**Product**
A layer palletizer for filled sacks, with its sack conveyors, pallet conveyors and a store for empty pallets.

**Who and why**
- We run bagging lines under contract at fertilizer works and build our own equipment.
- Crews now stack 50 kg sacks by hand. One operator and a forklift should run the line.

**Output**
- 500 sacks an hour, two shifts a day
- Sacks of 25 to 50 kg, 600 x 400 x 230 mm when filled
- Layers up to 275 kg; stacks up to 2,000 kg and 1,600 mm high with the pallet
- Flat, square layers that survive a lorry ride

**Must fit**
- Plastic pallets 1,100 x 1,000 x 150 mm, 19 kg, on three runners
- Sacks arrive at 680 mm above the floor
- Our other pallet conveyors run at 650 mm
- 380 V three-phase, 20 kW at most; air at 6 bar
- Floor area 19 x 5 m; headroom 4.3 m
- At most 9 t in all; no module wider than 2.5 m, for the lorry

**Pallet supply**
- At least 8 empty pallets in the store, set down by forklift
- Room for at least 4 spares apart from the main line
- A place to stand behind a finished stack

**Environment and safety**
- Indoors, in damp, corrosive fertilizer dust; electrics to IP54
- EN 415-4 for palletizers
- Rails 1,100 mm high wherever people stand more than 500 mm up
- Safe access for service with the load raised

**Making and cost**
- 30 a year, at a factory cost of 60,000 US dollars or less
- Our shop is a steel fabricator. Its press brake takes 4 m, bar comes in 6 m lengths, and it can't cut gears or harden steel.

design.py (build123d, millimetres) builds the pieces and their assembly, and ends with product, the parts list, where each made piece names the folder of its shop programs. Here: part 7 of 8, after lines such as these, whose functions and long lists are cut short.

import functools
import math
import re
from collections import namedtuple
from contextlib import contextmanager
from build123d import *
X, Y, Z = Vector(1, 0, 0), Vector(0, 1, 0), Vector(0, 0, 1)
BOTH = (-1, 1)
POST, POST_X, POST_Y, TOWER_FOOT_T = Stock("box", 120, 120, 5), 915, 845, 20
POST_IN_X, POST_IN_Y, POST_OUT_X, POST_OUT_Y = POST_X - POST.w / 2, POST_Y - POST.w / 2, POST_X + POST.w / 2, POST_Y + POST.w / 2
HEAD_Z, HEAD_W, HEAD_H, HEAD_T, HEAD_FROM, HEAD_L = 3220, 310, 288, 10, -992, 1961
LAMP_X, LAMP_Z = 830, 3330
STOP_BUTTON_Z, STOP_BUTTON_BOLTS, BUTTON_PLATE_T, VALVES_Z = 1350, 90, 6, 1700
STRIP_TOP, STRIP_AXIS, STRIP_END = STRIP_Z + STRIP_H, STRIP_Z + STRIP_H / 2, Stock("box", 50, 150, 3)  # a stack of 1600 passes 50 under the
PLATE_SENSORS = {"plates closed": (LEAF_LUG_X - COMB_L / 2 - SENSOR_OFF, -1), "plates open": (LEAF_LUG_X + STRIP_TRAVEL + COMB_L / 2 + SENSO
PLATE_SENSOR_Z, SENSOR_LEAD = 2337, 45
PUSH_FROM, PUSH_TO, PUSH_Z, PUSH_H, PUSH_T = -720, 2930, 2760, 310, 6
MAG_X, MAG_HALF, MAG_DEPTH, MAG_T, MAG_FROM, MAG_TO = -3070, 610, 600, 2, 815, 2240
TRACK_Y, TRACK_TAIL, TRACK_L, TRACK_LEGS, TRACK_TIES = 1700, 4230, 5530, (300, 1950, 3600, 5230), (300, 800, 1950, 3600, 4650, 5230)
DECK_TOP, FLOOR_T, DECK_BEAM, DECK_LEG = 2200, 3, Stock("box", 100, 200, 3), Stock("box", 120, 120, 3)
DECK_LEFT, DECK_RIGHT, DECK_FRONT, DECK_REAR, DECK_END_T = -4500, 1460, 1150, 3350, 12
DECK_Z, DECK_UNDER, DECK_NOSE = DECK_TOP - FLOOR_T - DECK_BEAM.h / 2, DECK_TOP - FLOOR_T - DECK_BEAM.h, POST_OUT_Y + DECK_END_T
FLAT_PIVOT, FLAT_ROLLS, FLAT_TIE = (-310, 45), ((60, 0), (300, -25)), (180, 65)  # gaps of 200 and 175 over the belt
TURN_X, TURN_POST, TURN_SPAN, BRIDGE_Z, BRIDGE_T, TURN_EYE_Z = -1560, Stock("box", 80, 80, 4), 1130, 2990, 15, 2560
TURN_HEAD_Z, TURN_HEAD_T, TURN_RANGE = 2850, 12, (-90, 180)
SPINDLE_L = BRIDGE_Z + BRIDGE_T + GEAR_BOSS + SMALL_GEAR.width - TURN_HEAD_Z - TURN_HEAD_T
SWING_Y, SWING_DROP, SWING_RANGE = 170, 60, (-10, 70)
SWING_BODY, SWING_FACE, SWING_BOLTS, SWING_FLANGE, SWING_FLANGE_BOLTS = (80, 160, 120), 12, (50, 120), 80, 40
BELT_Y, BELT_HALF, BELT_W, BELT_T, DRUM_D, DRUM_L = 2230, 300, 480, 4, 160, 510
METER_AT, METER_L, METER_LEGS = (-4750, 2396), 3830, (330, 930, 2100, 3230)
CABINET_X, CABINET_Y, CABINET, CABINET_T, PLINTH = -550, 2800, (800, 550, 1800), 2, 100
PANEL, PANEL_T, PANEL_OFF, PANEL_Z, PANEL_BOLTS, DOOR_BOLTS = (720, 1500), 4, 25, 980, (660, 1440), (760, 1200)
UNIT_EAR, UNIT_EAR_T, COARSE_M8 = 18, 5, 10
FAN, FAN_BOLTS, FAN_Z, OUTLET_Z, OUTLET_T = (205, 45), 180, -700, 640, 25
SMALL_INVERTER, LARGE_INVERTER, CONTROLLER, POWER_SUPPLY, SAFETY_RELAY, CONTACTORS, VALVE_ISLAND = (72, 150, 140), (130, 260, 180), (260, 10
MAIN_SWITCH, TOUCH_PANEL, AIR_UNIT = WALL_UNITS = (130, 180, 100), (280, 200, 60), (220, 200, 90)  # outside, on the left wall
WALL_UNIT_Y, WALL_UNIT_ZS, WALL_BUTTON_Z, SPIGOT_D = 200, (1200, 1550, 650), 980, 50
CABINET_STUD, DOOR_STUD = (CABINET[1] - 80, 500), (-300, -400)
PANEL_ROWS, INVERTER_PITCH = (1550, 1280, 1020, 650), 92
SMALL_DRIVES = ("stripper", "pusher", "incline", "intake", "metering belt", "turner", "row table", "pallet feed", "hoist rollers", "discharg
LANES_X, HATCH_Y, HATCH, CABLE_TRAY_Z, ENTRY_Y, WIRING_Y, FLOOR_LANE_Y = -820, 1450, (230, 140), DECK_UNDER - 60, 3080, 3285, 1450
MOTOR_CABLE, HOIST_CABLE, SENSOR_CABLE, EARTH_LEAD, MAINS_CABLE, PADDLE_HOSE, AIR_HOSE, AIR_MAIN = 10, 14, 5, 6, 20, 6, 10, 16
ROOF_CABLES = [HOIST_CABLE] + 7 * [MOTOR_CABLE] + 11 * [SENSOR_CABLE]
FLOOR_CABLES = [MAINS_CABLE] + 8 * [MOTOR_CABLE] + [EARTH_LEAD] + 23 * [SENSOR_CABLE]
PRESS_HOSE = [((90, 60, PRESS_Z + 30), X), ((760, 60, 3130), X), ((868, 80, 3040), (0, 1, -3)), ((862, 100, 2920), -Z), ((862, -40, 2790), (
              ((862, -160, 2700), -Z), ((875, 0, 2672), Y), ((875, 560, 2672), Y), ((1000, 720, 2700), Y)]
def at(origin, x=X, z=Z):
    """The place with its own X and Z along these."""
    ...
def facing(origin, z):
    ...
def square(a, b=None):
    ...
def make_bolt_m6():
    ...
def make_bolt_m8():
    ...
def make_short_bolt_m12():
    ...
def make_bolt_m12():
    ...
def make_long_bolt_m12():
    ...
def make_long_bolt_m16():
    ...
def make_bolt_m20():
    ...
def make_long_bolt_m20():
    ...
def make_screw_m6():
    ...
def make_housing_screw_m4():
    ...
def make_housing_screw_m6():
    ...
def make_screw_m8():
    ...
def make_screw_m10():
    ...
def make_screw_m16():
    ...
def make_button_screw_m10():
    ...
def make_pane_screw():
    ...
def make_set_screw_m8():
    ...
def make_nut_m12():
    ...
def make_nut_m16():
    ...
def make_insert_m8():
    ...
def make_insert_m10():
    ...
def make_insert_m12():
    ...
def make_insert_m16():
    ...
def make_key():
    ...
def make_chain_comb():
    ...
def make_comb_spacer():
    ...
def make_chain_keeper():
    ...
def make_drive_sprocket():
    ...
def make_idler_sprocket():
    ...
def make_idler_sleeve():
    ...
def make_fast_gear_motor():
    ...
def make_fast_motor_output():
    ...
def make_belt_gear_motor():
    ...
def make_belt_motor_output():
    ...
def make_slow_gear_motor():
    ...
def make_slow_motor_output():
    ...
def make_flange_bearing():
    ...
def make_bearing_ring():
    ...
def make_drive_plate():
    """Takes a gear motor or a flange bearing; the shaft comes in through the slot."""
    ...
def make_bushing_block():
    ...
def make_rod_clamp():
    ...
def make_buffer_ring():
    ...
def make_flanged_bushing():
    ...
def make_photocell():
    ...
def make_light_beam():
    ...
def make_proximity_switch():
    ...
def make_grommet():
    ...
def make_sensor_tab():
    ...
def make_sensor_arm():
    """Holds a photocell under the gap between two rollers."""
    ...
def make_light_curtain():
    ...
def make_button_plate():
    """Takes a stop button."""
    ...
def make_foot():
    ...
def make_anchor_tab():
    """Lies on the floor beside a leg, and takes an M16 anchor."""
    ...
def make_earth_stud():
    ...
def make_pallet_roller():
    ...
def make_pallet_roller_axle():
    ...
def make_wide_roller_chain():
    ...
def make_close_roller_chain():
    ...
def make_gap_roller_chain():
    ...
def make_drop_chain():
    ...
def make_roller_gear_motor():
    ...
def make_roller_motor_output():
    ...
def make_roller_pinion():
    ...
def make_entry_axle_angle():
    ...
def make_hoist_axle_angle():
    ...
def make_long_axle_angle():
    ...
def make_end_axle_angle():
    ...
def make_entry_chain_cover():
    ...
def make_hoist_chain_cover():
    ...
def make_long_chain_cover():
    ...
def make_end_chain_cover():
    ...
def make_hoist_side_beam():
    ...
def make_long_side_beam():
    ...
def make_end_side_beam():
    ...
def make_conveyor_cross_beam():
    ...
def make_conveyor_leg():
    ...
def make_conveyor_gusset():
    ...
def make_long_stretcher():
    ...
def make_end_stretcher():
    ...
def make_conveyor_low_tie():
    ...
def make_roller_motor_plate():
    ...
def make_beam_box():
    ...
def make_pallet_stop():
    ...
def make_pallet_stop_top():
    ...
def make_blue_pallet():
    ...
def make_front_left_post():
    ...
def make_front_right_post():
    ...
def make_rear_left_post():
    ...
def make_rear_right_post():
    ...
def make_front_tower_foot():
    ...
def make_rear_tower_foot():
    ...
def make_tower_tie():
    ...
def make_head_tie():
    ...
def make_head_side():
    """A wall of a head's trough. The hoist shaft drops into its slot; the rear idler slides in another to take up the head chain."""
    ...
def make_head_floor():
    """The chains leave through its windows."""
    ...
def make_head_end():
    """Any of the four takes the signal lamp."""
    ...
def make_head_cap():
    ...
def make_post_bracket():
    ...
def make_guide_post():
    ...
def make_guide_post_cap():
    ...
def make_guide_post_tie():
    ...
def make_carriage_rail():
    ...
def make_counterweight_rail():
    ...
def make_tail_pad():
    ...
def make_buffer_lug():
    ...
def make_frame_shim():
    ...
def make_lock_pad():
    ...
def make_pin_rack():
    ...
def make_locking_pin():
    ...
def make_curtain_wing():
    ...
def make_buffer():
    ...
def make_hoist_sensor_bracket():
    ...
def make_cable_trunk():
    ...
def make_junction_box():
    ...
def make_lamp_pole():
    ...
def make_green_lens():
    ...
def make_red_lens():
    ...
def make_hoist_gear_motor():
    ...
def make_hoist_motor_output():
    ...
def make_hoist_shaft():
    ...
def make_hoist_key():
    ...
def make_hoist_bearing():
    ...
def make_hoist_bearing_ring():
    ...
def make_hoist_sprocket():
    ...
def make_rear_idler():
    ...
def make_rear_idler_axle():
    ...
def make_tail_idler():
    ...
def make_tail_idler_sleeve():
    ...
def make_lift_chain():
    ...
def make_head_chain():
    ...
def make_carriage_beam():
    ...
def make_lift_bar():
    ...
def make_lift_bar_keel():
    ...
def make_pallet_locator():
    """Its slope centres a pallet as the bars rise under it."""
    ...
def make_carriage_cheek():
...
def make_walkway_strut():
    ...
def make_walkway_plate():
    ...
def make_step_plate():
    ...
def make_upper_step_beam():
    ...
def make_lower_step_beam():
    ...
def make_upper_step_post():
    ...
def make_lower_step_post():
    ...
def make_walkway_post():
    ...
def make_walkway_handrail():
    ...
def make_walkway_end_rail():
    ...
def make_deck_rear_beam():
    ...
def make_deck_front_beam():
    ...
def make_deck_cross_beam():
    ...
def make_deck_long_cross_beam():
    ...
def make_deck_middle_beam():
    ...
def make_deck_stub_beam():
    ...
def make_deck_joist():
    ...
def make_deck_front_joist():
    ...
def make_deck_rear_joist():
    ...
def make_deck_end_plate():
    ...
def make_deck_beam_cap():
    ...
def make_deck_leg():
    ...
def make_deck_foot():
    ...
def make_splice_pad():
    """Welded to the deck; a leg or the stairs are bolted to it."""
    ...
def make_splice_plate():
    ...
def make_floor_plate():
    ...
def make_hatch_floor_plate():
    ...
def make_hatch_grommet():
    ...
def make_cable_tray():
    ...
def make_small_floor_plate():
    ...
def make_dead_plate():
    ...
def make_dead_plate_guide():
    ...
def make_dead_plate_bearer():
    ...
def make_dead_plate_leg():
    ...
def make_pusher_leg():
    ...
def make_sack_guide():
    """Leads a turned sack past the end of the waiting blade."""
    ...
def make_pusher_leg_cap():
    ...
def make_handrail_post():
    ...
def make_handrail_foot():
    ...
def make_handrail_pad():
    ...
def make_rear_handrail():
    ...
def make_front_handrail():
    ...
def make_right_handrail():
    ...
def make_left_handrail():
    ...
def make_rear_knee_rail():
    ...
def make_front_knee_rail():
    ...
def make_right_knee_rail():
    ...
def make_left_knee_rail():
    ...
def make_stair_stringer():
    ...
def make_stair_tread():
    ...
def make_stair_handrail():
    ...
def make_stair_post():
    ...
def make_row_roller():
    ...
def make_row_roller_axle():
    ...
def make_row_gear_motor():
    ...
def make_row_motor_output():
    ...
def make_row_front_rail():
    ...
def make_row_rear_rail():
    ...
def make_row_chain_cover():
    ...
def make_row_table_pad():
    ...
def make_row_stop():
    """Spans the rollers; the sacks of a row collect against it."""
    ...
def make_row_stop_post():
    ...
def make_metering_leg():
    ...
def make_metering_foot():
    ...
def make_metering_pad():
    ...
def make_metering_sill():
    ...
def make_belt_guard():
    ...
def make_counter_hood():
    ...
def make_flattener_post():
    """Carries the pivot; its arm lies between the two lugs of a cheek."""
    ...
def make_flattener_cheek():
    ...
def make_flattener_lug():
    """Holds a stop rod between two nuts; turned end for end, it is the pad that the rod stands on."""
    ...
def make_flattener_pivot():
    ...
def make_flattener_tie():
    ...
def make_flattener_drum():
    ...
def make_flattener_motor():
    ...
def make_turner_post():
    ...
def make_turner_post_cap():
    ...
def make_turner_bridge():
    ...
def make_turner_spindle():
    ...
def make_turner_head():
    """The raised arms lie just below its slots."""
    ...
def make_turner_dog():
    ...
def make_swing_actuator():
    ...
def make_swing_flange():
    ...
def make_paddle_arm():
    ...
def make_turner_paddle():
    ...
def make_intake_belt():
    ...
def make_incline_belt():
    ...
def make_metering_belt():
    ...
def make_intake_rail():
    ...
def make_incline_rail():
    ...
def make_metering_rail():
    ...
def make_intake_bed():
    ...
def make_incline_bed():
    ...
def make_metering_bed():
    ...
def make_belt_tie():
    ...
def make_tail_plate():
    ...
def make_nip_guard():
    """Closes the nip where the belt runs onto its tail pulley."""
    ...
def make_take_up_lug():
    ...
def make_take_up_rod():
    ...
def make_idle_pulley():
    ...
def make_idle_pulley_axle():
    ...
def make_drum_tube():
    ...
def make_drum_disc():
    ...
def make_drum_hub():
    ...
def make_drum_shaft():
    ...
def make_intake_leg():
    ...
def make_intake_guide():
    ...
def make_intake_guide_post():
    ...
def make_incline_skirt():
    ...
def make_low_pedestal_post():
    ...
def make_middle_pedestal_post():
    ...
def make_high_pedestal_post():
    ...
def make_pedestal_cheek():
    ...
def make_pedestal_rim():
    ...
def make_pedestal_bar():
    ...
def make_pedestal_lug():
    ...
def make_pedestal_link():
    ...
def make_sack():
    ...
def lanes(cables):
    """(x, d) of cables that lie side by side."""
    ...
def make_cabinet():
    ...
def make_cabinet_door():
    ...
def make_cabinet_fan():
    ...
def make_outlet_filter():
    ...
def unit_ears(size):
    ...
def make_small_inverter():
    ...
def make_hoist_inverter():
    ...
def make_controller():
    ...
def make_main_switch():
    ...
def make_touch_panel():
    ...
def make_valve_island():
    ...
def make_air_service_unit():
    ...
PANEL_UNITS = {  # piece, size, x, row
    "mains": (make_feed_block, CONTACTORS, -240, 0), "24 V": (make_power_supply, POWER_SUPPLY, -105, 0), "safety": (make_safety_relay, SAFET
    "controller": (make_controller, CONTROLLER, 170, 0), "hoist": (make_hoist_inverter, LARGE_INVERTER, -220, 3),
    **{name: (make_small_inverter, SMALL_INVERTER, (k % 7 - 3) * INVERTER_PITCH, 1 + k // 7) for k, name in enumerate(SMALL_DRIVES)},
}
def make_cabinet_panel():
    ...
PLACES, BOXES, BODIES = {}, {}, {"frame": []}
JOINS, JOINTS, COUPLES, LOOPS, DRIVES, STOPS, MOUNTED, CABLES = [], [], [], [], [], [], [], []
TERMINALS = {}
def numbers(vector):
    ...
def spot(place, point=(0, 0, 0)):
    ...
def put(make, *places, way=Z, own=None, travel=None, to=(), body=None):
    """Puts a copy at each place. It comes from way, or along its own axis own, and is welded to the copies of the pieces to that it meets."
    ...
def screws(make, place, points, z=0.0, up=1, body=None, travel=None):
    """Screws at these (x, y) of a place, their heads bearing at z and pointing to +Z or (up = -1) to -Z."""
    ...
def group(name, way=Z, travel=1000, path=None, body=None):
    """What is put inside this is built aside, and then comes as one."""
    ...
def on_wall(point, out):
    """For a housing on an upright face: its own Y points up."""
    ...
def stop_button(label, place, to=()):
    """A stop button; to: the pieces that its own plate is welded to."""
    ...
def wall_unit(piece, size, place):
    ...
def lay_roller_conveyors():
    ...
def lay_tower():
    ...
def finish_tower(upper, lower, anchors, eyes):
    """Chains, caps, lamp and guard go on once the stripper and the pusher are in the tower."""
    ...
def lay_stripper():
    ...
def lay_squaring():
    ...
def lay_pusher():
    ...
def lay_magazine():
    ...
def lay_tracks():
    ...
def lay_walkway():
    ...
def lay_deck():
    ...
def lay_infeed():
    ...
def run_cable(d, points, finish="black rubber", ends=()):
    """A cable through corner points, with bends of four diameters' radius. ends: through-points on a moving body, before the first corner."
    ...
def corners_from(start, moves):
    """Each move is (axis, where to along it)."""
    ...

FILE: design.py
def lay_cables(sockets):
    roof, floor, on_deck = lanes(ROOF_CABLES), lanes(FLOOR_CABLES), (Z, DECK_TOP + 2 + HOIST_CABLE / 2)
    through_hatch = [(Y, HATCH_Y), (Z, CABLE_TRAY_Z + HOIST_CABLE / 2)]

    def free_lane(entry, d):
        return entry.pop([size for _, size in entry].index(d))[0]

    def into_cabinet(label, source, d, out, moves, ends=()):
        """From a terminal straight out by out, along the moves, and through an entry strip to its socket."""
        (start, way), socket = TERMINALS[label], sockets[source]
        run_cable(d, [start, *corners_from(start + way * out, [*moves, (Y, ENTRY_Y), (Z, socket.Z), (X, socket.X), (Y, socket.Y)])], ends=ends)

    def lead(label, source, d, out, *moves, ends=()):
        into_cabinet(label, source, d, out, [*moves, on_deck, (X, free_lane(roof, d)), *through_hatch], ends)

    def on_floor(label, source, d, out, *moves, before=(), y=None):
        x = free_lane(floor, d)
        into_cabinet(label, source, d, out, [*before, (Z, d / 2), *moves, (Y, y or FLOOR_LANE_Y + x - LANES_X), (X, x)])

    def to_box(label, box, out, *moves):
        """From a terminal into the top of a junction box."""
        (start, way), inlet = TERMINALS[label], TERMINALS[f"{box} junction box inlet"][0]
        run_cable(SENSOR_CABLE, [start, *corners_from(start + way * out, [(X, inlet.X), *moves, (Y, inlet.Y), (Z, inlet.Z)])])

    def wire(start, end, d, finish="black rubber", before=()):
        """Inside the cabinet."""
        run_cable(d, corners_from(start, [*before, (Y, WIRING_Y), (Z, end.Z), (X, end.X), (Y, end.Y)]), finish)

    over_pusher = PUSH_Z + PUSH_H + 8
    lead("hoist", "hoist", HOIST_CABLE, 395, (Z, HEAD_Z - 8), (X, -POST_OUT_X - 15), (Y, 1305))
    lead("stripper", "stripper", MOTOR_CABLE, 305, (Y, -745), (Z, over_pusher), (X, 815), (Y, 1275), (X, 900))
    to_box("signal lamp", "upper", POST_OUT_X + 30 - LAMP_X - 15, (Z, 3200))
    lead("upper junction box", "controller", SENSOR_CABLE, 70, (Z, over_pusher + 10), (X, 840), (Y, 1290), (X, 900))
    lead("pusher", "pusher", MOTOR_CABLE, 70, (X, -1060), (Y, 2760), on_deck, (Y, 1560))
    lead("pusher home", "controller", SENSOR_CABLE, 40, (Z, PUSH_Z - 30), (X, -1075), on_deck, (Y, 1545))
    lead("row table", "row table", MOTOR_CABLE, 195, on_deck, (Y, 1600))
    lead("metering belt", "metering belt", MOTOR_CABLE, 155, on_deck, (Y, 1620))
    lead("turner", "turner", MOTOR_CABLE, 230, (X, -1365), on_deck, (Y, 1635))
    lead("turner home", "controller", SENSOR_CABLE, 40, (Y, BELT_Y - TURN_SPAN / 2 - 55), on_deck, (Y, 1530))
    lead("sack at the turner", "controller", SENSOR_CABLE, 35, on_deck, (Y, 2700), (X, -1420), (Y, 1575))
    lead("stop on the deck", "safety", SENSOR_CABLE, 60, (X, TURN_X - 120), on_deck, (Y, 2690), (X, -1430), (Y, 1585))
    lead("stack top", "controller", SENSOR_CABLE, 280, (X, -540), on_deck, (Y, 1320))
    lead("sack counter", "controller", SENSOR_CABLE, 70, on_deck, (Y, BELT_Y - 30), (X, -1410), (Y, 1650))
    lead("beam sender", "safety", SENSOR_CABLE, 32, (X, -4340), on_deck, (Y, BELT_Y - 15), (X, -1400), (Y, 1660))
    into_cabinet("beam receiver", "safety", SENSOR_CABLE, 45, [(Z, DECK_UNDER + 20), (Y, DECK_REAR + 4), (X, free_lane(roof, SENSOR_CABLE)), (Z, CABLE_TRAY_Z)])
    for k, label in enumerate(PLATE_SENSORS):
        lead(label, "controller", SENSOR_CABLE, SENSOR_LEAD, (Y, 1000), on_deck, (Y, 1335 + 10 * k))
    for k in range(len(FLAT_ROLLS)):
        label = f"flattener roll {k + 1}"
        axle = TERMINALS[label][0]
        slack = [["flattener", numbers(axle), numbers(Y)], ["flattener", numbers(axle + Vector(60, 70, 0)), numbers(X)]]
        TERMINALS[label] = (Vector(axle.X + 220, axle.Y + 50, METER_AT[1] + 60), -Z)
        lead(label, "flattener", MOTOR_CABLE, 100, on_deck, (Y, BELT_Y + 15 * k), (X, -1340 + 15 * k), (Y, 1675 + 15 * k), ends=slack)

    on_floor("intake", "intake", MOTOR_CABLE, 80, y=2620)
    on_floor("incline", "incline", MOTOR_CABLE, 275, (X, -5700), before=[(Z, 1750), (Y, BELT_Y)])
    on_floor("pallet feed", "pallet feed", MOTOR_CABLE, 175, (X, -1110))
    on_floor("rear track", "rear track", MOTOR_CABLE, 175, y=2320)
    on_floor("tray conveyor", "tray conveyor", MOTOR_CABLE, 175, (X, 2900))
    for label, out in (("hoist rollers", 175), ("discharge 1", 235), ("discharge 2", 175)):
        on_floor(label, label, MOTOR_CABLE, out)
    on_floor("pallet at the end", "controller", SENSOR_CABLE, 35, before=[(Z, 420), (X, 4060)])
    on_floor("pallet on the tray", "controller", SENSOR_CABLE, 60)
    on_floor("pallet at the track's tail", "controller", SENSOR_CABLE, 60, (X, TRACK_TAIL - 100))
    on_floor("pallet at the track's head", "controller", SENSOR_CABLE, 60, (X, TRACK_TAIL - TRACK_L + 100))
    on_floor("pallet fed", "controller", SENSOR_CABLE, 40, before=[(Y, MAG_DEPTH + 60)])
    on_floor("pallet's tail", "controller", SENSOR_CABLE, 100, (X, -470))
    for label in ("pallet on the hoist", "pallet on discharge 1"):
        on_floor(label, "controller", SENSOR_CABLE, 100)
    on_floor("front muting", "safety", SENSOR_CABLE, 100, (X, 775))
    on_floor("rear muting", "safety", SENSOR_CABLE, 100)
    on_floor("hoist down", "controller", SENSOR_CABLE, 230)
    on_floor("hoist up", "controller", SENSOR_CABLE, 126, (X, -1095), before=[(Y, 690)])
    on_floor("valve island", "controller", SENSOR_CABLE, 60, before=[(X, -1082)])
    on_floor("stop at the tower", "safety", SENSOR_CABLE, 60, before=[(X, -1075)])
    on_floor("stop at the end", "safety", SENSOR_CABLE, 190, before=[(X, 4045)])
    on_floor("stop at the magazine", "safety", SENSOR_CABLE, 200)
    on_floor("stop at the intake", "safety", SENSOR_CABLE, 200, y=2635)
    to_box("exit sender", "lower", 330)
    on_floor("entry sender", "safety", SENSOR_CABLE, 700, before=[(X, -1150)])
    on_floor("entry receiver", "safety", SENSOR_CABLE, 100, before=[(X, -1160)])
    on_floor("exit receiver", "safety", SENSOR_CABLE, 100, before=[(X, 1060)])
    for end in ("sender", "receiver"):
        on_floor(f"rear {end}", "safety", SENSOR_CABLE, 100)
    on_floor("tower's earth", "mains", EARTH_LEAD, 40, before=[(X, -1066)])
    on_floor("lower junction box", "safety", SENSOR_CABLE, 150, before=[(X, 1045)])
    inward = [(X, sockets["main switch"].X + 130)]
    run_cable(MAINS_CABLE, corners_from(sockets["main switch"] - Z * 12, [(X, free_lane(floor, MAINS_CABLE)), (Z, 900)]) + corners_from((LANES_X + MAINS_CABLE / 2, ENTRY_Y, 600), [(Z, MAINS_CABLE / 2), (Y, ENTRY_Y + 650)]))
    wire(sockets["main switch"] + Z * 12, sockets["mains"], MAINS_CABLE, before=inward)
    for outside, inside in (("touch panel", "controller"), ("air", "safety"), ("stop at the panel", "safety")):
        wire(sockets[outside], sockets[inside], SENSOR_CABLE, before=inward)
    for stud, before in (("door's earth", []), ("cabinet's earth", inward)):
        wire(sockets[stud], sockets["mains"], EARTH_LEAD, "#9fb52a plastic", before)
    inverters = ("hoist", *SMALL_DRIVES)
    for load in ("24 V", *inverters):
        wire(sockets["mains"], sockets[load], MOTOR_CABLE)
    for source, load in [("24 V", "controller"), ("24 V", "safety"), ("24 V", "fan"), ("safety", "mains"), ("controller", "safety")]:
        wire(sockets[source], sockets[load], SENSOR_CABLE)
    for source, load in zip(("safety", *inverters), inverters):  # the drive bus and the two torque-off channels, from inverter to inverter
        wire(sockets[source] + X * 15, sockets[load] - X * 15, SENSOR_CABLE)


def lay_hoses(island, service):
    """From the works' line through the service unit to the valve island, and from there to each air drive."""
    ports, on_deck = [spot(island, (x, 0, VALVE_ISLAND[2])) for x in (-115, -100, -85, -70, -58, 50, 70, 85, 110)], (Z, DECK_TOP + 22)

    def hose(label, d, out, *moves, ends=()):
        (start, way), port = TERMINALS[label], ports.pop(0)
        run_cable(d, [start, *corners_from(start + way * out, [*moves, (X, port.X - 120 - 14 * len(ports)), (Y, port.Y), (Z, port.Z), (X, port.X)])], "black plastic", ends)

    hose("left side plate", AIR_HOSE, 60, (Z, STRIP_TOP + 15), (Y, 1060), on_deck)
    hose("right side plate", AIR_HOSE, 60, (Z, STRIP_TOP + 15), (Y, 1075), on_deck)
    sag = [["frame", numbers(point), numbers(Vector(way).normalized())] for point, way in PRESS_HOSE]
    TERMINALS["press hose"] = (Vector(PRESS_HOSE[-1][0]) + Y * 40, Y)
    hose("press hose", AIR_HOSE, 330, on_deck, ends=sag)
    spindle_top = TURN_HEAD_Z + TURN_HEAD_T + SPINDLE_L
    for side, hand in zip(BOTH, ("front", "rear")):  # up through the spindle, and over a free loop that takes the twist
        port, x = Vector(TURN_X + side * (SWING_FACE + SWING_BODY[0] / 2), BELT_Y + side * (SWING_Y - SWING_BODY[1] / 2), TURN_HEAD_Z - 90), TURN_X + side * 3.5
        loop = [["turner", numbers(port), numbers(Y * -side)], ["turner", [x, BELT_Y, TURN_HEAD_Z - 10], numbers(Z)], ["turner", [x, BELT_Y, spindle_top + 15], numbers(Z)],
                ["frame", [x, BELT_Y - 200, spindle_top + 130], numbers(-Y)]]
        TERMINALS[hand] = (Vector(TURN_X + side * 12, BELT_Y - TURN_SPAN / 2 - 55, BRIDGE_Z), -Z)
        hose(hand, PADDLE_HOSE, 70, on_deck, (Y, 1115 - side * 5), ends=loop)
    hose("lift table", AIR_HOSE, 60, (Y, 930))
    for side, hand in zip(BOTH, ("front", "rear")):
        hose(f"{hand} finger cylinder", AIR_HOSE, 70, (X, MAG_X + side * 90), (Y, side * 120), (Z, AIR_HOSE / 2), (Y, 930 - side * 15))
    inlet, outlet = (spot(service, (x, -AIR_UNIT[1] / 2, AIR_UNIT[2] / 2)) for x in (-70, 70))
    TERMINALS["air"] = (outlet, -Z)
    hose("air", AIR_MAIN, 200, (Y, CABINET_Y - 60), (Z, AIR_MAIN / 2))
    run_cable(AIR_MAIN, corners_from(inlet, [(Z, AIR_MAIN / 2), (Y, ENTRY_Y + 650)]), "black plastic")


def lay_controls():
    case, sockets = Pos(CABINET_X, CABINET_Y, 0), {}
    panel, door = (case * at((0, y, PANEL_Z), -X, Y) for y in (PANEL_OFF, CABINET[1]))
    outside = [case * on_wall((-CABINET[0] / 2, WALL_UNIT_Y, z), -X) for z in (*WALL_UNIT_ZS, WALL_BUTTON_Z)]
    with group("cabinet", Y, 900):
        MOUNTED.extend(put(make_cabinet, case))
        put(make_cabinet_panel, panel, way=Y, travel=600)
        screws(make_bolt_m8, panel, square(*PANEL_BOLTS), PANEL_T, travel=600)
        ears = []
        for name, (piece, size, x, row) in PANEL_UNITS.items():
            place = panel * Pos(x, PANEL_ROWS[row] - PANEL_Z, PANEL_T)
            put(piece, place, way=Y, travel=600)
            ears += [(x, PANEL_ROWS[row] - PANEL_Z + z) for _, z in unit_ears(size)]
            sockets[name] = spot(place, (0, 0, size[2]))
        screws(make_housing_screw_m4, panel, ears, PANEL_T + UNIT_EAR_T, travel=600)
        for name, piece, size, place in zip(("main switch", "touch panel", "air"), (make_main_switch, make_touch_panel, make_air_service_unit), WALL_UNITS, outside):
            wall_unit(piece, size, place)
            sockets[name] = spot(place, (0, 0, -8))
        stop_button("stop at the panel", outside[-1])
        sockets["stop at the panel"] = spot(outside[-1])
        fan, outlet, stud = door * Pos(0, FAN_Z, 0), door * Pos(0, OUTLET_Z, 0), door * facing((*DOOR_STUD, 0), -Z)
        sockets["door's earth"], sockets["cabinet's earth"] = spot(stud, (0, 0, 20)), spot(case, (20 - CABINET[0] / 2, *CABINET_STUD))
        with group("cabinet door", Y, 120):
            put(make_cabinet_door, door)
            put(make_earth_stud, stud, own=Z, to=[make_cabinet_door])
            for piece, place in ((make_cabinet_fan, fan), (make_outlet_filter, outlet)):
                put(piece, place, own=-Z)
                screws(make_housing_screw_m6, place, square(FAN_BOLTS), CABINET_T)
        sockets["fan"] = spot(fan, (FAN_BOLTS / 2, 0, -FAN[1]))
        screws(make_bolt_m8, door, square(*DOOR_BOLTS), CABINET_T)
    stop_button("stop at the tower", on_wall((-POST_OUT_X, POST_Y, STOP_BUTTON_Z), -X))
    island = on_wall((-POST_OUT_X, POST_Y, VALVES_Z), -X)
    wall_unit(make_valve_island, VALVE_ISLAND, island)
    TERMINALS["valve island"] = (spot(island, (100, -VALVE_ISLAND[1] / 2, 40)), -Z)
    lay_cables(sockets)
    lay_hoses(island, outside[2])


if __name__ == "__main__":
    lay_roller_conveyors()
    hoist = lay_tower()
    lay_stripper()
    lay_pusher()
    lay_squaring()
    finish_tower(*hoist)
    lay_magazine()
    lay_tracks()
    lay_walkway()
    lay_deck()
    lay_infeed()
    lay_controls()

    assembly = Compound(children=[
        *[place * make_bolt_m6() for place in PLACES["Bolt M6, thread lock"]],  # Bolt M6, thread lock
        *[place * make_bolt_m8() for place in PLACES["Bolt M8, thread lock"]],  # Bolt M8, thread lock
        *[place * make_short_bolt_m12() for place in PLACES["Short bolt M12, thread lock"]],  # Short bolt M12, thread lock
        *[place * make_bolt_m12() for place in PLACES["Bolt M12, thread lock"]],  # Bolt M12, thread lock
        *[place * make_long_bolt_m12() for place in PLACES["Long bolt M12, thread lock"]],  # Long bolt M12, thread lock
        *[place * make_long_bolt_m16() for place in PLACES["Long bolt M16, thread lock"]],  # Long bolt M16, thread lock
        *[place * make_bolt_m20() for place in PLACES["Bolt M20, thread lock"]],  # Bolt M20, thread lock
        *[place * make_long_bolt_m20() for place in PLACES["Long bolt M20, thread lock"]],  # Long bolt M20, thread lock
        *[place * make_screw_m6() for place in PLACES["Screw M6, thread lock"]],  # Screw M6, thread lock
        *[place * make_housing_screw_m4() for place in PLACES["Housing screw M4"]],  # Housing screw M4
        *[place * make_housing_screw_m6() for place in PLACES["Housing screw M6"]],  # Housing screw M6
        *[place * make_screw_m8() for place in PLACES["Screw M8, thread lock"]],  # Screw M8, thread lock
        *[place * make_screw_m10() for place in PLACES["Screw M10, thread lock"]],  # Screw M10, thread lock
        *[place * make_screw_m16() for place in PLACES["Screw M16, thread lock"]],  # Screw M16, thread lock
        *[place * make_button_screw_m10() for place in PLACES["Button screw M10, thread lock"]],  # Button screw M10, thread lock
        *[place * make_pane_screw() for place in PLACES["Pane screw"]],  # Pane screw
        *[place * make_set_screw_m8() for place in PLACES["Set screw M8, thread lock"]],  # Set screw M8, thread lock
        *[place * make_nut_m12() for place in PLACES["Nut M12"]],  # Nut M12
        *[place * make_nut_m16() for place in PLACES["Nut M16"]],  # Nut M16
        *[place * make_insert_m8() for place in PLACES["Insert M8"]],  # Insert M8
        *[place * make_insert_m10() for place in PLACES["Insert M10"]],  # Insert M10
        *[place * make_insert_m12() for place in PLACES["Insert M12"]],  # Insert M12
        *[place * make_insert_m16() for place in PLACES["Insert M16"]],  # Insert M16
        *[place * make_key() for place in PLACES["Key"]],  # Key
        *[place * make_chain_comb() for place in PLACES["Chain comb"]],  # Chain comb
        *[place * make_comb_spacer() for place in PLACES["Comb spacer"]],  # Comb spacer
        *[place * make_chain_keeper() for place in PLACES["Chain keeper"]],  # Chain keeper
        *[place * make_drive_sprocket() for place in PLACES["Drive sprocket"]],  # Drive sprocket
        *[place * make_idler_sprocket() for place in PLACES["Idler sprocket"]],  # Idler sprocket
        *[place * make_idler_sleeve() for place in PLACES["Idler sleeve"]],  # Idler sleeve
        *[place * make_fast_gear_motor() for place in PLACES["Fast gear motor"]],  # Fast gear motor
        *[place * make_fast_motor_output() for place in PLACES["Fast motor output"]],  # Fast motor output
        *[place * make_belt_gear_motor() for place in PLACES["Belt gear motor"]],  # Belt gear motor
        *[place * make_belt_motor_output() for place in PLACES["Belt motor output"]],  # Belt motor output
        *[place * make_slow_gear_motor() for place in PLACES["Slow gear motor"]],  # Slow gear motor
        *[place * make_slow_motor_output() for place in PLACES["Slow motor output"]],  # Slow motor output
        *[place * make_flange_bearing() for place in PLACES["Flange bearing"]],  # Flange bearing
        *[place * make_bearing_ring() for place in PLACES["Bearing ring"]],  # Bearing ring
        *[place * make_drive_plate() for place in PLACES["Drive plate"]],  # Drive plate
        *[place * make_bushing_block() for place in PLACES["Bushing block"]],  # Bushing block
        *[place * make_rod_clamp() for place in PLACES["Rod clamp"]],  # Rod clamp
        *[place * make_buffer_ring() for place in PLACES["Buffer ring"]],  # Buffer ring
        *[place * make_flanged_bushing() for place in PLACES["Flanged bushing"]],  # Flanged bushing
        *[place * make_photocell() for place in PLACES["Photocell"]],  # Photocell
        *[place * make_light_beam() for place in PLACES["Light beam"]],  # Light beam
        *[place * make_proximity_switch() for place in PLACES["Proximity switch"]],  # Proximity switch
        *[place * make_grommet() for place in PLACES["Grommet"]],  # Grommet
        *[place * make_sensor_tab() for place in PLACES["Sensor tab"]],  # Sensor tab
        *[place * make_sensor_arm() for place in PLACES["Sensor arm"]],  # Sensor arm
        *[place * make_light_curtain() for place in PLACES["Light curtain"]],  # Light curtain
        *[place * make_button_plate() for place in PLACES["Button plate"]],  # Button plate
        *[place * make_foot() for place in PLACES["Foot"]],  # Foot
        *[place * make_anchor_tab() for place in PLACES["Anchor tab"]],  # Anchor tab
        *[place * make_earth_stud() for place in PLACES["Earth stud"]],  # Earth stud
        *[place * make_pallet_roller() for place in PLACES["Pallet roller"]],  # Pallet roller
        *[place * make_pallet_roller_axle() for place in PLACES["Pallet roller axle"]],  # Pallet roller axle
        *[place * make_wide_roller_chain() for place in PLACES["Wide roller chain"]],  # Wide roller chain
        *[place * make_close_roller_chain() for place in PLACES["Close roller chain"]],  # Close roller chain
        *[place * make_gap_roller_chain() for place in PLACES["Gap roller chain"]],  # Gap roller chain
        *[place * make_drop_chain() for place in PLACES["Drop chain"]],  # Drop chain
        *[place * make_roller_gear_motor() for place in PLACES["Roller gear motor"]],  # Roller gear motor
        *[place * make_roller_motor_output() for place in PLACES["Roller motor output"]],  # Roller motor output
        *[place * make_roller_pinion() for place in PLACES["Roller pinion"]],  # Roller pinion
        *[place * make_entry_axle_angle() for place in PLACES["Entry axle angle"]],  # Entry axle angle
        *[place * make_hoist_axle_angle() for place in PLACES["Hoist axle angle"]],  # Hoist axle angle
        *[place * make_long_axle_angle() for place in PLACES["Long axle angle"]],  # Long axle angle
        *[place * make_end_axle_angle() for place in PLACES["End axle angle"]],  # End axle angle
        *[place * make_entry_chain_cover() for place in PLACES["Entry chain cover"]],  # Entry chain cover
        *[place * make_hoist_chain_cover() for place in PLACES["Hoist chain cover"]],  # Hoist chain cover
        *[place * make_long_chain_cover() for place in PLACES["Long chain cover"]],  # Long chain cover
        *[place * make_end_chain_cover() for place in PLACES["End chain cover"]],  # End chain cover
        *[place * make_hoist_side_beam() for place in PLACES["Hoist side beam"]],  # Hoist side beam
        *[place * make_long_side_beam() for place in PLACES["Long side beam"]],  # Long side beam
        *[place * make_end_side_beam() for place in PLACES["End side beam"]],  # End side beam
        *[place * make_conveyor_cross_beam() for place in PLACES["Conveyor cross beam"]],  # Conveyor cross beam
        *[place * make_conveyor_leg() for place in PLACES["Conveyor leg"]],  # Conveyor leg
        *[place * make_conveyor_gusset() for place in PLACES["Conveyor gusset"]],  # Conveyor gusset
        *[place * make_long_stretcher() for place in PLACES["Long stretcher"]],  # Long stretcher
        *[place * make_end_stretcher() for place in PLACES["End stretcher"]],  # End stretcher
        *[place * make_conveyor_low_tie() for place in PLACES["Conveyor low tie"]],  # Conveyor low tie
        *[place * make_roller_motor_plate() for place in PLACES["Roller motor plate"]],  # Roller motor plate
        *[place * make_beam_box() for place in PLACES["Beam box"]],  # Beam box
        *[place * make_pallet_stop() for place in PLACES["Pallet stop"]],  # Pallet stop
        *[place * make_pallet_stop_top() for place in PLACES["Pallet stop top"]],  # Pallet stop top
        *[place * make_blue_pallet() for place in PLACES["Blue pallet"]],  # Blue pallet
        *[place * make_front_left_post() for place in PLACES["Front left post"]],  # Front left post
        *[place * make_front_right_post() for place in PLACES["Front right post"]],  # Front right post
        *[place * make_rear_left_post() for place in PLACES["Rear left post"]],  # Rear left post
        *[place * make_rear_right_post() for place in PLACES["Rear right post"]],  # Rear right post
        *[place * make_front_tower_foot() for place in PLACES["Front tower foot"]],  # Front tower foot
        *[place * make_rear_tower_foot() for place in PLACES["Rear tower foot"]],  # Rear tower foot
        *[place * make_tower_tie() for place in PLACES["Tower tie"]],  # Tower tie
        *[place * make_head_tie() for place in PLACES["Head tie"]],  # Head tie
        *[place * make_head_side() for place in PLACES["Head side"]],  # Head side
        *[place * make_head_floor() for place in PLACES["Head floor"]],  # Head floor
        *[place * make_head_end() for place in PLACES["Head end"]],  # Head end
        *[place * make_head_cap() for place in PLACES["Head cap"]],  # Head cap
        *[place * make_post_bracket() for place in PLACES["Post bracket"]],  # Post bracket
        *[place * make_guide_post() for place in PLACES["Guide post"]],  # Guide post
        *[place * make_guide_post_cap() for place in PLACES["Guide post cap"]],  # Guide post cap
        *[place * make_guide_post_tie() for place in PLACES["Guide post tie"]],  # Guide post tie
        *[place * make_carriage_rail() for place in PLACES["Carriage rail"]],  # Carriage rail
        *[place * make_counterweight_rail() for place in PLACES["Counterweight rail"]],  # Counterweight rail
        *[place * make_tail_pad() for place in PLACES["Tail pad"]],  # Tail pad
        *[place * make_buffer_lug() for place in PLACES["Buffer lug"]],  # Buffer lug
        *[place * make_frame_shim() for place in PLACES["Frame shim"]],  # Frame shim
        *[place * make_lock_pad() for place in PLACES["Lock pad"]],  # Lock pad
        *[place * make_pin_rack() for place in PLACES["Pin rack"]],  # Pin rack
        *[place * make_locking_pin() for place in PLACES["Locking pin"]],  # Locking pin
        *[place * make_curtain_wing() for place in PLACES["Curtain wing"]],  # Curtain wing
        *[place * make_buffer() for place in PLACES["Buffer"]],  # Buffer
        *[place * make_hoist_sensor_bracket() for place in PLACES["Hoist sensor bracket"]],  # Hoist sensor bracket
        *[place * make_cable_trunk() for place in PLACES["Cable trunk"]],  # Cable trunk
        *[place * make_junction_box() for place in PLACES["Junction box"]],  # Junction box
        *[place * make_lamp_pole() for place in PLACES["Lamp pole"]],  # Lamp pole
        *[place * make_green_lens() for place in PLACES["Green lens"]],  # Green lens
        *[place * make_red_lens() for place in PLACES["Red lens"]],  # Red lens
        *[place * make_hoist_gear_motor() for place in PLACES["Hoist gear motor"]],  # Hoist gear motor
        *[place * make_hoist_motor_output() for place in PLACES["Hoist motor output"]],  # Hoist motor output
        *[place * make_hoist_shaft() for place in PLACES["Hoist shaft"]],  # Hoist shaft
        *[place * make_hoist_key() for place in PLACES["Hoist key"]],  # Hoist key
        *[place * make_hoist_bearing() for place in PLACES["Hoist bearing"]],  # Hoist bearing
        *[place * make_hoist_bearing_ring() for place in PLACES["Hoist bearing ring"]],  # Hoist bearing ring
        *[place * make_hoist_sprocket() for place in PLACES["Hoist sprocket"]],  # Hoist sprocket
        *[place * make_rear_idler() for place in PLACES["Rear idler"]],  # Rear idler
        *[place * make_rear_idler_axle() for place in PLACES["Rear idler axle"]],  # Rear idler axle
        *[place * make_tail_idler() for place in PLACES["Tail idler"]],  # Tail idler
        *[place * make_tail_idler_sleeve() for place in PLACES["Tail idler sleeve"]],  # Tail idler sleeve
        *[place * make_lift_chain() for place in PLACES["Lift chain"]],  # Lift chain
        *[place * make_head_chain() for place in PLACES["Head chain"]],  # Head chain
        *[place * make_carriage_beam() for place in PLACES["Carriage beam"]],  # Carriage beam
        *[place * make_lift_bar() for place in PLACES["Lift bar"]],  # Lift bar
        *[place * make_lift_bar_keel() for place in PLACES["Lift bar keel"]],  # Lift bar keel
        *[place * make_pallet_locator() for place in PLACES["Pallet locator"]],  # Pallet locator
        *[place * make_carriage_cheek() for place in PLACES["Carriage cheek"]],  # Carriage cheek
        *[place * make_carriage_anchor() for place in PLACES["Carriage anchor"]],  # Carriage anchor
        *[place * make_counterweight_anchor() for place in PLACES["Counterweight anchor"]],  # Counterweight anchor
        *[place * make_socket_stay() for place in PLACES["Socket stay"]],  # Socket stay
        *[place * make_comb_socket() for place in PLACES["Comb socket"]],  # Comb socket
        *[place * make_comb_slide() for place in PLACES["Comb slide"]],  # Comb slide
        *[place * make_lift_comb() for place in PLACES["Lift comb"]],  # Lift comb
        *[place * make_anchor_rod() for place in PLACES["Anchor rod"]],  # Anchor rod
        *[place * make_guide_shoe() for place in PLACES["Guide shoe"]],  # Guide shoe
        *[place * make_shoe_shim() for place in PLACES["Shoe shim"]],  # Shoe shim
        *[place * make_shoe_sleeve() for place in PLACES["Shoe sleeve"]],  # Shoe sleeve
        *[place * make_counterweight() for place in PLACES["Counterweight"]],  # Counterweight
        *[place * make_guard_stile() for place in PLACES["Guard stile"]],  # Guard stile
        *[place * make_guard_rail() for place in PLACES["Guard rail"]],  # Guard rail
        *[place * make_guard_bar() for place in PLACES["Guard bar"]],  # Guard bar
        *[place * make_guard_sign() for place in PLACES["Guard sign"]],  # Guard sign
        *[place * make_upper_mesh() for place in PLACES["Upper mesh"]],  # Upper mesh
        *[place * make_lower_mesh() for place in PLACES["Lower mesh"]],  # Lower mesh
        *[place * make_pane_strip() for place in PLACES["Pane strip"]],  # Pane strip
        *[place * make_guard_pane() for place in PLACES["Guard pane"]],  # Guard pane
        *[place * make_stripper_front_channel() for place in PLACES["Stripper front channel"]],  # Stripper front channel
        *[place * make_stripper_rear_channel() for place in PLACES["Stripper rear channel"]],  # Stripper rear channel
        *[place * make_stripper_end_beam() for place in PLACES["Stripper end beam"]],  # Stripper end beam
        *[place * make_rod_shelf() for place in PLACES["Rod shelf"]],  # Rod shelf
        *[place * make_motor_shelf() for place in PLACES["Motor shelf"]],  # Motor shelf
        *[place * make_stripper_rod() for place in PLACES["Stripper rod"]],  # Stripper rod
        *[place * make_stripper_shaft() for place in PLACES["Stripper shaft"]],  # Stripper shaft
        *[place * make_stripper_plate() for place in PLACES["Stripper plate"]],  # Stripper plate
        *[place * make_stripper_rib() for place in PLACES["Stripper rib"]],  # Stripper rib
        *[place * make_lug_bar() for place in PLACES["Lug bar"]],  # Lug bar
        *[place * make_chain_lug() for place in PLACES["Chain lug"]],  # Chain lug
        *[place * make_idler_plate() for place in PLACES["Idler plate"]],  # Idler plate
        *[place * make_stripper_chain() for place in PLACES["Stripper chain"]],  # Stripper chain
        *[place * make_layer_back_stop() for place in PLACES["Layer back stop"]],  # Layer back stop
        *[place * make_hood_bearer() for place in PLACES["Hood bearer"]],  # Hood bearer
        *[place * make_cylinder_wall() for place in PLACES["Cylinder wall"]],  # Cylinder wall
        *[place * make_squaring_hood() for place in PLACES["Squaring hood"]],  # Squaring hood
        *[place * make_hood_back() for place in PLACES["Hood back"]],  # Hood back
        *[place * make_side_plate() for place in PLACES["Side plate"]],  # Side plate
        *[place * make_squaring_rod() for place in PLACES["Squaring rod"]],  # Squaring rod
        *[place * make_squaring_cylinder() for place in PLACES["Squaring cylinder"]],  # Squaring cylinder
        *[place * make_squaring_piston() for place in PLACES["Squaring piston"]],  # Squaring piston
        *[place * make_cylinder_screw_m8() for place in PLACES["Cylinder screw M8, thread lock"]],  # Cylinder screw M8, thread lock
        *[place * make_left_pusher_beam() for place in PLACES["Left pusher beam"]],  # Left pusher beam
        *[place * make_right_pusher_beam() for place in PLACES["Right pusher beam"]],  # Right pusher beam
        *[place * make_pusher_front() for place in PLACES["Pusher front"]],  # Pusher front
        *[place * make_pusher_ear() for place in PLACES["Pusher ear"]],  # Pusher ear
        *[place * make_pusher_front_rib() for place in PLACES["Pusher front rib"]],  # Pusher front rib
        *[place * make_pusher_rod_tie() for place in PLACES["Pusher rod tie"]],  # Pusher rod tie
        *[place * make_pusher_top_tie() for place in PLACES["Pusher top tie"]],  # Pusher top tie
        *[place * make_pusher_bearing_plate() for place in PLACES["Pusher bearing plate"]],  # Pusher bearing plate
        *[place * make_pusher_chain_guard() for place in PLACES["Pusher chain guard"]],  # Pusher chain guard
        *[place * make_pusher_idler_bracket() for place in PLACES["Pusher idler bracket"]],  # Pusher idler bracket
        *[place * make_pusher_rod() for place in PLACES["Pusher rod"]],  # Pusher rod
        *[place * make_pusher_shaft() for place in PLACES["Pusher shaft"]],  # Pusher shaft
        *[place * make_pusher_carriage() for place in PLACES["Pusher carriage"]],  # Pusher carriage
        *[place * make_sensor_flag() for place in PLACES["Sensor flag"]],  # Sensor flag
        *[place * make_blade_hanger() for place in PLACES["Blade hanger"]],  # Blade hanger
        *[place * make_pusher_blade() for place in PLACES["Pusher blade"]],  # Pusher blade
        *[place * make_blade_rib() for place in PLACES["Blade rib"]],  # Blade rib
        *[place * make_pusher_lug() for place in PLACES["Pusher lug"]],  # Pusher lug
        *[place * make_pusher_chain() for place in PLACES["Pusher chain"]],  # Pusher chain
        *[place * make_press_base() for place in PLACES["Press base"]],  # Press base
        *[place * make_press_plate() for place in PLACES["Press plate"]],  # Press plate
        *[place * make_press_rib() for place in PLACES["Press rib"]],  # Press rib
        *[place * make_press_cross_rib() for place in PLACES["Press cross rib"]],  # Press cross rib
        *[place * make_press_rod_eye() for place in PLACES["Press rod eye"]],  # Press rod eye
        *[place * make_press_rod_lock() for place in PLACES["Press rod lock"]],  # Press rod lock
        *[place * make_press_rod() for place in PLACES["Press rod"]],  # Press rod
        *[place * make_press_cylinder() for place in PLACES["Press cylinder"]],  # Press cylinder
        *[place * make_press_piston() for place in PLACES["Press piston"]],  # Press piston
        *[place * make_strand_sprocket() for place in PLACES["Strand sprocket"]],  # Strand sprocket
        *[place * make_strand_idler() for place in PLACES["Strand idler"]],  # Strand idler
        *[place * make_strand_idler_sleeve() for place in PLACES["Strand idler sleeve"]],  # Strand idler sleeve
        *[place * make_strand_head_plate() for place in PLACES["Strand head plate"]],  # Strand head plate

        *[place * make_strand_tail_plate() for place in PLACES["Strand tail plate"]],  # Strand tail plate
        *[place * make_strand_shaft() for place in PLACES["Strand shaft"]],  # Strand shaft
        *[place * make_strand_tie() for place in PLACES["Strand tie"]],  # Strand tie
        *[place * make_feed_rail() for place in PLACES["Feed rail"]],  # Feed rail
        *[place * make_feed_wear_bar() for place in PLACES["Feed wear bar"]],  # Feed wear bar
        *[place * make_feed_chain() for place in PLACES["Feed chain"]],  # Feed chain
        *[place * make_magazine_post() for place in PLACES["Magazine post"]],  # Magazine post
        *[place * make_magazine_post_cap() for place in PLACES["Magazine post cap"]],  # Magazine post cap
        *[place * make_magazine_wall() for place in PLACES["Magazine wall"]],  # Magazine wall
        *[place * make_magazine_back_stop() for place in PLACES["Magazine back stop"]],  # Magazine back stop
        *[place * make_magazine_mouth() for place in PLACES["Magazine mouth"]],  # Magazine mouth
        *[place * make_magazine_ramp() for place in PLACES["Magazine ramp"]],  # Magazine ramp
        *[place * make_feed_cover() for place in PLACES["Feed cover"]],  # Feed cover
        *[place * make_magazine_rib() for place in PLACES["Magazine rib"]],  # Magazine rib
        *[place * make_magazine_top_beam() for place in PLACES["Magazine top beam"]],  # Magazine top beam
        *[place * make_magazine_low_beam() for place in PLACES["Magazine low beam"]],  # Magazine low beam
        *[place * make_magazine_sill() for place in PLACES["Magazine sill"]],  # Magazine sill
        *[place * make_magazine_guide() for place in PLACES["Magazine guide"]],  # Magazine guide
        *[place * make_feed_apron() for place in PLACES["Feed apron"]],  # Feed apron
        *[place * make_feed_bearer() for place in PLACES["Feed bearer"]],  # Feed bearer
        *[place * make_sill_bearer() for place in PLACES["Sill bearer"]],  # Sill bearer
        *[place * make_gantry_post() for place in PLACES["Gantry post"]],  # Gantry post
        *[place * make_gantry_bar() for place in PLACES["Gantry bar"]],  # Gantry bar
        *[place * make_pallet_guide() for place in PLACES["Pallet guide"]],  # Pallet guide
        *[place * make_steering_guide() for place in PLACES["Steering guide"]],  # Steering guide
        *[place * make_steering_guide_leg() for place in PLACES["Steering guide leg"]],  # Steering guide leg
        *[place * make_finger_shaft() for place in PLACES["Finger shaft"]],  # Finger shaft
        *[place * make_finger() for place in PLACES["Finger"]],  # Finger
        *[place * make_finger_lever() for place in PLACES["Finger lever"]],  # Finger lever
        *[place * make_finger_cylinder_shelf() for place in PLACES["Finger cylinder shelf"]],  # Finger cylinder shelf
        *[place * make_finger_cylinder() for place in PLACES["Finger cylinder"]],  # Finger cylinder
        *[place * make_finger_piston() for place in PLACES["Finger piston"]],  # Finger piston
        *[place * make_rod_clevis() for place in PLACES["Rod clevis"]],  # Rod clevis
        *[place * make_clevis_pin() for place in PLACES["Clevis pin"]],  # Clevis pin
        *[place * make_lift_table_base() for place in PLACES["Lift table base"]],  # Lift table base
        *[place * make_lift_table() for place in PLACES["Lift table"]],  # Lift table
        *[place * make_lift_table_bar() for place in PLACES["Lift table bar"]],  # Lift table bar
        *[place * make_lift_table_rod() for place in PLACES["Lift table rod"]],  # Lift table rod
        *[place * make_lift_table_cylinder() for place in PLACES["Lift table cylinder"]],  # Lift table cylinder
        *[place * make_lift_table_piston() for place in PLACES["Lift table piston"]],  # Lift table piston
        *[place * make_track_rail() for place in PLACES["Track rail"]],  # Track rail
        *[place * make_track_wear_bar() for place in PLACES["Track wear bar"]],  # Track wear bar
        *[place * make_track_chain() for place in PLACES["Track chain"]],  # Track chain
        *[place * make_track_stop_lug() for place in PLACES["Track stop lug"]],  # Track stop lug
        *[place * make_black_pallet() for place in PLACES["Black pallet"]],  # Black pallet
        *[place * make_tray_rail() for place in PLACES["Tray rail"]],  # Tray rail
        *[place * make_tray_wear_bar() for place in PLACES["Tray wear bar"]],  # Tray wear bar
        *[place * make_tray_tie() for place in PLACES["Tray tie"]],  # Tray tie
        *[place * make_tray_shaft() for place in PLACES["Tray shaft"]],  # Tray shaft
        *[place * make_tray_chain() for place in PLACES["Tray chain"]],  # Tray chain
        *[place * make_tray() for place in PLACES["Tray"]],  # Tray
        *[place * make_tray_stop() for place in PLACES["Tray stop"]],  # Tray stop
        *[place * make_tray_guide_bracket() for place in PLACES["Tray guide bracket"]],  # Tray guide bracket
        *[place * make_tray_sensor_bracket() for place in PLACES["Tray sensor bracket"]],  # Tray sensor bracket
        *[place * make_walkway_beam() for place in PLACES["Walkway beam"]],  # Walkway beam
        *[place * make_walkway_cross_beam() for place in PLACES["Walkway cross beam"]],  # Walkway cross beam
        *[place * make_walkway_leg() for place in PLACES["Walkway leg"]],  # Walkway leg
        *[place * make_walkway_strut() for place in PLACES["Walkway strut"]],  # Walkway strut
        *[place * make_walkway_plate() for place in PLACES["Walkway plate"]],  # Walkway plate
        *[place * make_step_plate() for place in PLACES["Step plate"]],  # Step plate
        *[place * make_upper_step_beam() for place in PLACES["Upper step beam"]],  # Upper step beam
        *[place * make_lower_step_beam() for place in PLACES["Lower step beam"]],  # Lower step beam
        *[place * make_upper_step_post() for place in PLACES["Upper step post"]],  # Upper step post
        *[place * make_lower_step_post() for place in PLACES["Lower step post"]],  # Lower step post
        *[place * make_walkway_post() for place in PLACES["Walkway post"]],  # Walkway post
        *[place * make_walkway_handrail() for place in PLACES["Walkway handrail"]],  # Walkway handrail
        *[place * make_walkway_end_rail() for place in PLACES["Walkway end rail"]],  # Walkway end rail
        *[place * make_deck_rear_beam() for place in PLACES["Deck rear beam"]],  # Deck rear beam
        *[place * make_deck_front_beam() for place in PLACES["Deck front beam"]],  # Deck front beam
        *[place * make_deck_cross_beam() for place in PLACES["Deck cross beam"]],  # Deck cross beam
        *[place * make_deck_long_cross_beam() for place in PLACES["Deck long cross beam"]],  # Deck long cross beam
        *[place * make_deck_middle_beam() for place in PLACES["Deck middle beam"]],  # Deck middle beam
        *[place * make_deck_stub_beam() for place in PLACES["Deck stub beam"]],  # Deck stub beam
        *[place * make_deck_joist() for place in PLACES["Deck joist"]],  # Deck joist
        *[place * make_deck_front_joist() for place in PLACES["Deck front joist"]],  # Deck front joist
        *[place * make_deck_rear_joist() for place in PLACES["Deck rear joist"]],  # Deck rear joist
        *[place * make_deck_end_plate() for place in PLACES["Deck end plate"]],  # Deck end plate
        *[place * make_deck_beam_cap() for place in PLACES["Deck beam cap"]],  # Deck beam cap
        *[place * make_deck_leg() for place in PLACES["Deck leg"]],  # Deck leg
        *[place * make_deck_foot() for place in PLACES["Deck foot"]],  # Deck foot
        *[place * make_splice_pad() for place in PLACES["Splice pad"]],  # Splice pad
        *[place * make_splice_plate() for place in PLACES["Splice plate"]],  # Splice plate
        *[place * make_floor_plate() for place in PLACES["Floor plate"]],  # Floor plate
        *[place * make_hatch_floor_plate() for place in PLACES["Hatch floor plate"]],  # Hatch floor plate
        *[place * make_hatch_grommet() for place in PLACES["Hatch grommet"]],  # Hatch grommet
        *[place * make_cable_tray() for place in PLACES["Cable tray"]],  # Cable tray
        *[place * make_small_floor_plate() for place in PLACES["Small floor plate"]],  # Small floor plate
        *[place * make_dead_plate() for place in PLACES["Dead plate"]],  # Dead plate
        *[place * make_dead_plate_guide() for place in PLACES["Dead plate guide"]],  # Dead plate guide
        *[place * make_dead_plate_bearer() for place in PLACES["Dead plate bearer"]],  # Dead plate bearer
        *[place * make_dead_plate_leg() for place in PLACES["Dead plate leg"]],  # Dead plate leg
        *[place * make_pusher_leg() for place in PLACES["Pusher leg"]],  # Pusher leg
        *[place * make_sack_guide() for place in PLACES["Sack guide"]],  # Sack guide
        *[place * make_pusher_leg_cap() for place in PLACES["Pusher leg cap"]],  # Pusher leg cap
        *[place * make_handrail_post() for place in PLACES["Handrail post"]],  # Handrail post
        *[place * make_handrail_foot() for place in PLACES["Handrail foot"]],  # Handrail foot
        *[place * make_handrail_pad() for place in PLACES["Handrail pad"]],  # Handrail pad
        *[place * make_rear_handrail() for place in PLACES["Rear handrail"]],  # Rear handrail
        *[place * make_front_handrail() for place in PLACES["Front handrail"]],  # Front handrail
        *[place * make_right_handrail() for place in PLACES["Right handrail"]],  # Right handrail
        *[place * make_left_handrail() for place in PLACES["Left handrail"]],  # Left handrail
        *[place * make_rear_knee_rail() for place in PLACES["Rear knee rail"]],  # Rear knee rail
        *[place * make_front_knee_rail() for place in PLACES["Front knee rail"]],  # Front knee rail
        *[place * make_right_knee_rail() for place in PLACES["Right knee rail"]],  # Right knee rail
        *[place * make_left_knee_rail() for place in PLACES["Left knee rail"]],  # Left knee rail
        *[place * make_stair_stringer() for place in PLACES["Stair stringer"]],  # Stair stringer
        *[place * make_stair_tread() for place in PLACES["Stair tread"]],  # Stair tread
        *[place * make_stair_handrail() for place in PLACES["Stair handrail"]],  # Stair handrail
        *[place * make_stair_post() for place in PLACES["Stair post"]],  # Stair post
        *[place * make_row_roller() for place in PLACES["Row roller"]],  # Row roller
        *[place * make_row_roller_axle() for place in PLACES["Row roller axle"]],  # Row roller axle
        *[place * make_row_gear_motor() for place in PLACES["Row gear motor"]],  # Row gear motor
        *[place * make_row_motor_output() for place in PLACES["Row motor output"]],  # Row motor output
        *[place * make_row_front_rail() for place in PLACES["Row front rail"]],  # Row front rail
        *[place * make_row_rear_rail() for place in PLACES["Row rear rail"]],  # Row rear rail
        *[place * make_row_chain_cover() for place in PLACES["Row chain cover"]],  # Row chain cover
        *[place * make_row_table_pad() for place in PLACES["Row table pad"]],  # Row table pad
        *[place * make_row_stop() for place in PLACES["Row stop"]],  # Row stop
        *[place * make_row_stop_post() for place in PLACES["Row stop post"]],  # Row stop post
        *[place * make_metering_leg() for place in PLACES["Metering leg"]],  # Metering leg
        *[place * make_metering_foot() for place in PLACES["Metering foot"]],  # Metering foot
        *[place * make_metering_pad() for place in PLACES["Metering pad"]],  # Metering pad
        *[place * make_metering_sill() for place in PLACES["Metering sill"]],  # Metering sill
        *[place * make_belt_guard() for place in PLACES["Belt guard"]],  # Belt guard
        *[place * make_counter_hood() for place in PLACES["Counter hood"]],  # Counter hood
        *[place * make_flattener_post() for place in PLACES["Flattener post"]],  # Flattener post
        *[place * make_flattener_cheek() for place in PLACES["Flattener cheek"]],  # Flattener cheek
        *[place * make_flattener_lug() for place in PLACES["Flattener lug"]],  # Flattener lug
        *[place * make_flattener_pivot() for place in PLACES["Flattener pivot"]],  # Flattener pivot
        *[place * make_flattener_tie() for place in PLACES["Flattener tie"]],  # Flattener tie
        *[place * make_flattener_drum() for place in PLACES["Flattener drum"]],  # Flattener drum
        *[place * make_flattener_motor() for place in PLACES["Flattener motor"]],  # Flattener motor
        *[place * make_turner_post() for place in PLACES["Turner post"]],  # Turner post
        *[place * make_turner_post_cap() for place in PLACES["Turner post cap"]],  # Turner post cap
        *[place * make_turner_bridge() for place in PLACES["Turner bridge"]],  # Turner bridge
        *[place * make_turner_spindle() for place in PLACES["Turner spindle"]],  # Turner spindle
        *[place * make_turner_head() for place in PLACES["Turner head"]],  # Turner head
        *[place * make_turner_dog() for place in PLACES["Turner dog"]],  # Turner dog
        *[place * make_swing_actuator() for place in PLACES["Swing actuator"]],  # Swing actuator
        *[place * make_swing_flange() for place in PLACES["Swing flange"]],  # Swing flange
        *[place * make_paddle_arm() for place in PLACES["Paddle arm"]],  # Paddle arm
        *[place * make_turner_paddle() for place in PLACES["Turner paddle"]],  # Turner paddle
        *[place * make_intake_belt() for place in PLACES["Intake belt"]],  # Intake belt
        *[place * make_incline_belt() for place in PLACES["Incline belt"]],  # Incline belt
        *[place * make_metering_belt() for place in PLACES["Metering belt"]],  # Metering belt
        *[place * make_intake_rail() for place in PLACES["Intake rail"]],  # Intake rail
        *[place * make_incline_rail() for place in PLACES["Incline rail"]],  # Incline rail
        *[place * make_metering_rail() for place in PLACES["Metering rail"]],  # Metering rail
        *[place * make_intake_bed() for place in PLACES["Intake bed"]],  # Intake bed
        *[place * make_incline_bed() for place in PLACES["Incline bed"]],  # Incline bed
        *[place * make_metering_bed() for place in PLACES["Metering bed"]],  # Metering bed
        *[place * make_belt_tie() for place in PLACES["Belt tie"]],  # Belt tie
        *[place * make_tail_plate() for place in PLACES["Tail plate"]],  # Tail plate
        *[place * make_nip_guard() for place in PLACES["Nip guard"]],  # Nip guard
        *[place * make_take_up_lug() for place in PLACES["Take up lug"]],  # Take up lug
        *[place * make_take_up_rod() for place in PLACES["Take up rod"]],  # Take up rod
        *[place * make_idle_pulley() for place in PLACES["Idle pulley"]],  # Idle pulley
        *[place * make_idle_pulley_axle() for place in PLACES["Idle pulley axle"]],  # Idle pulley axle
        *[place * make_drum_tube() for place in PLACES["Drum tube"]],  # Drum tube
        *[place * make_drum_disc() for place in PLACES["Drum disc"]],  # Drum disc
        *[place * make_drum_hub() for place in PLACES["Drum hub"]],  # Drum hub
        *[place * make_drum_shaft() for place in PLACES["Drum shaft"]],  # Drum shaft
        *[place * make_intake_leg() for place in PLACES["Intake leg"]],  # Intake leg
        *[place * make_intake_guide() for place in PLACES["Intake guide"]],  # Intake guide
        *[place * make_intake_guide_post() for place in PLACES["Intake guide post"]],  # Intake guide post
        *[place * make_incline_skirt() for place in PLACES["Incline skirt"]],  # Incline skirt
        *[place * make_low_pedestal_post() for place in PLACES["Low pedestal post"]],  # Low pedestal post
        *[place * make_middle_pedestal_post() for place in PLACES["Middle pedestal post"]],  # Middle pedestal post
        *[place * make_high_pedestal_post() for place in PLACES["High pedestal post"]],  # High pedestal post
        *[place * make_pedestal_cheek() for place in PLACES["Pedestal cheek"]],  # Pedestal cheek
        *[place * make_pedestal_rim() for place in PLACES["Pedestal rim"]],  # Pedestal rim
        *[place * make_pedestal_bar() for place in PLACES["Pedestal bar"]],  # Pedestal bar
        *[place * make_pedestal_lug() for place in PLACES["Pedestal lug"]],  # Pedestal lug
        *[place * make_pedestal_link() for place in PLACES["Pedestal link"]],  # Pedestal link
        *[place * make_sack() for place in PLACES["Sack"]],  # Sack
        *[place * make_cabinet() for place in PLACES["Cabinet"]],  # Cabinet
        *[place * make_cabinet_door() for place in PLACES["Cabinet door"]],  # Cabinet door
        *[place * make_cabinet_fan() for place in PLACES["Cabinet fan"]],  # Cabinet fan
        *[place * make_outlet_filter() for place in PLACES["Outlet filter"]],  # Outlet filter
        *[place * make_small_inverter() for place in PLACES["Small inverter"]],  # Small inverter
        *[place * make_hoist_inverter() for place in PLACES["Hoist inverter"]],  # Hoist inverter
        *[place * make_controller() for place in PLACES["Controller"]],  # Controller
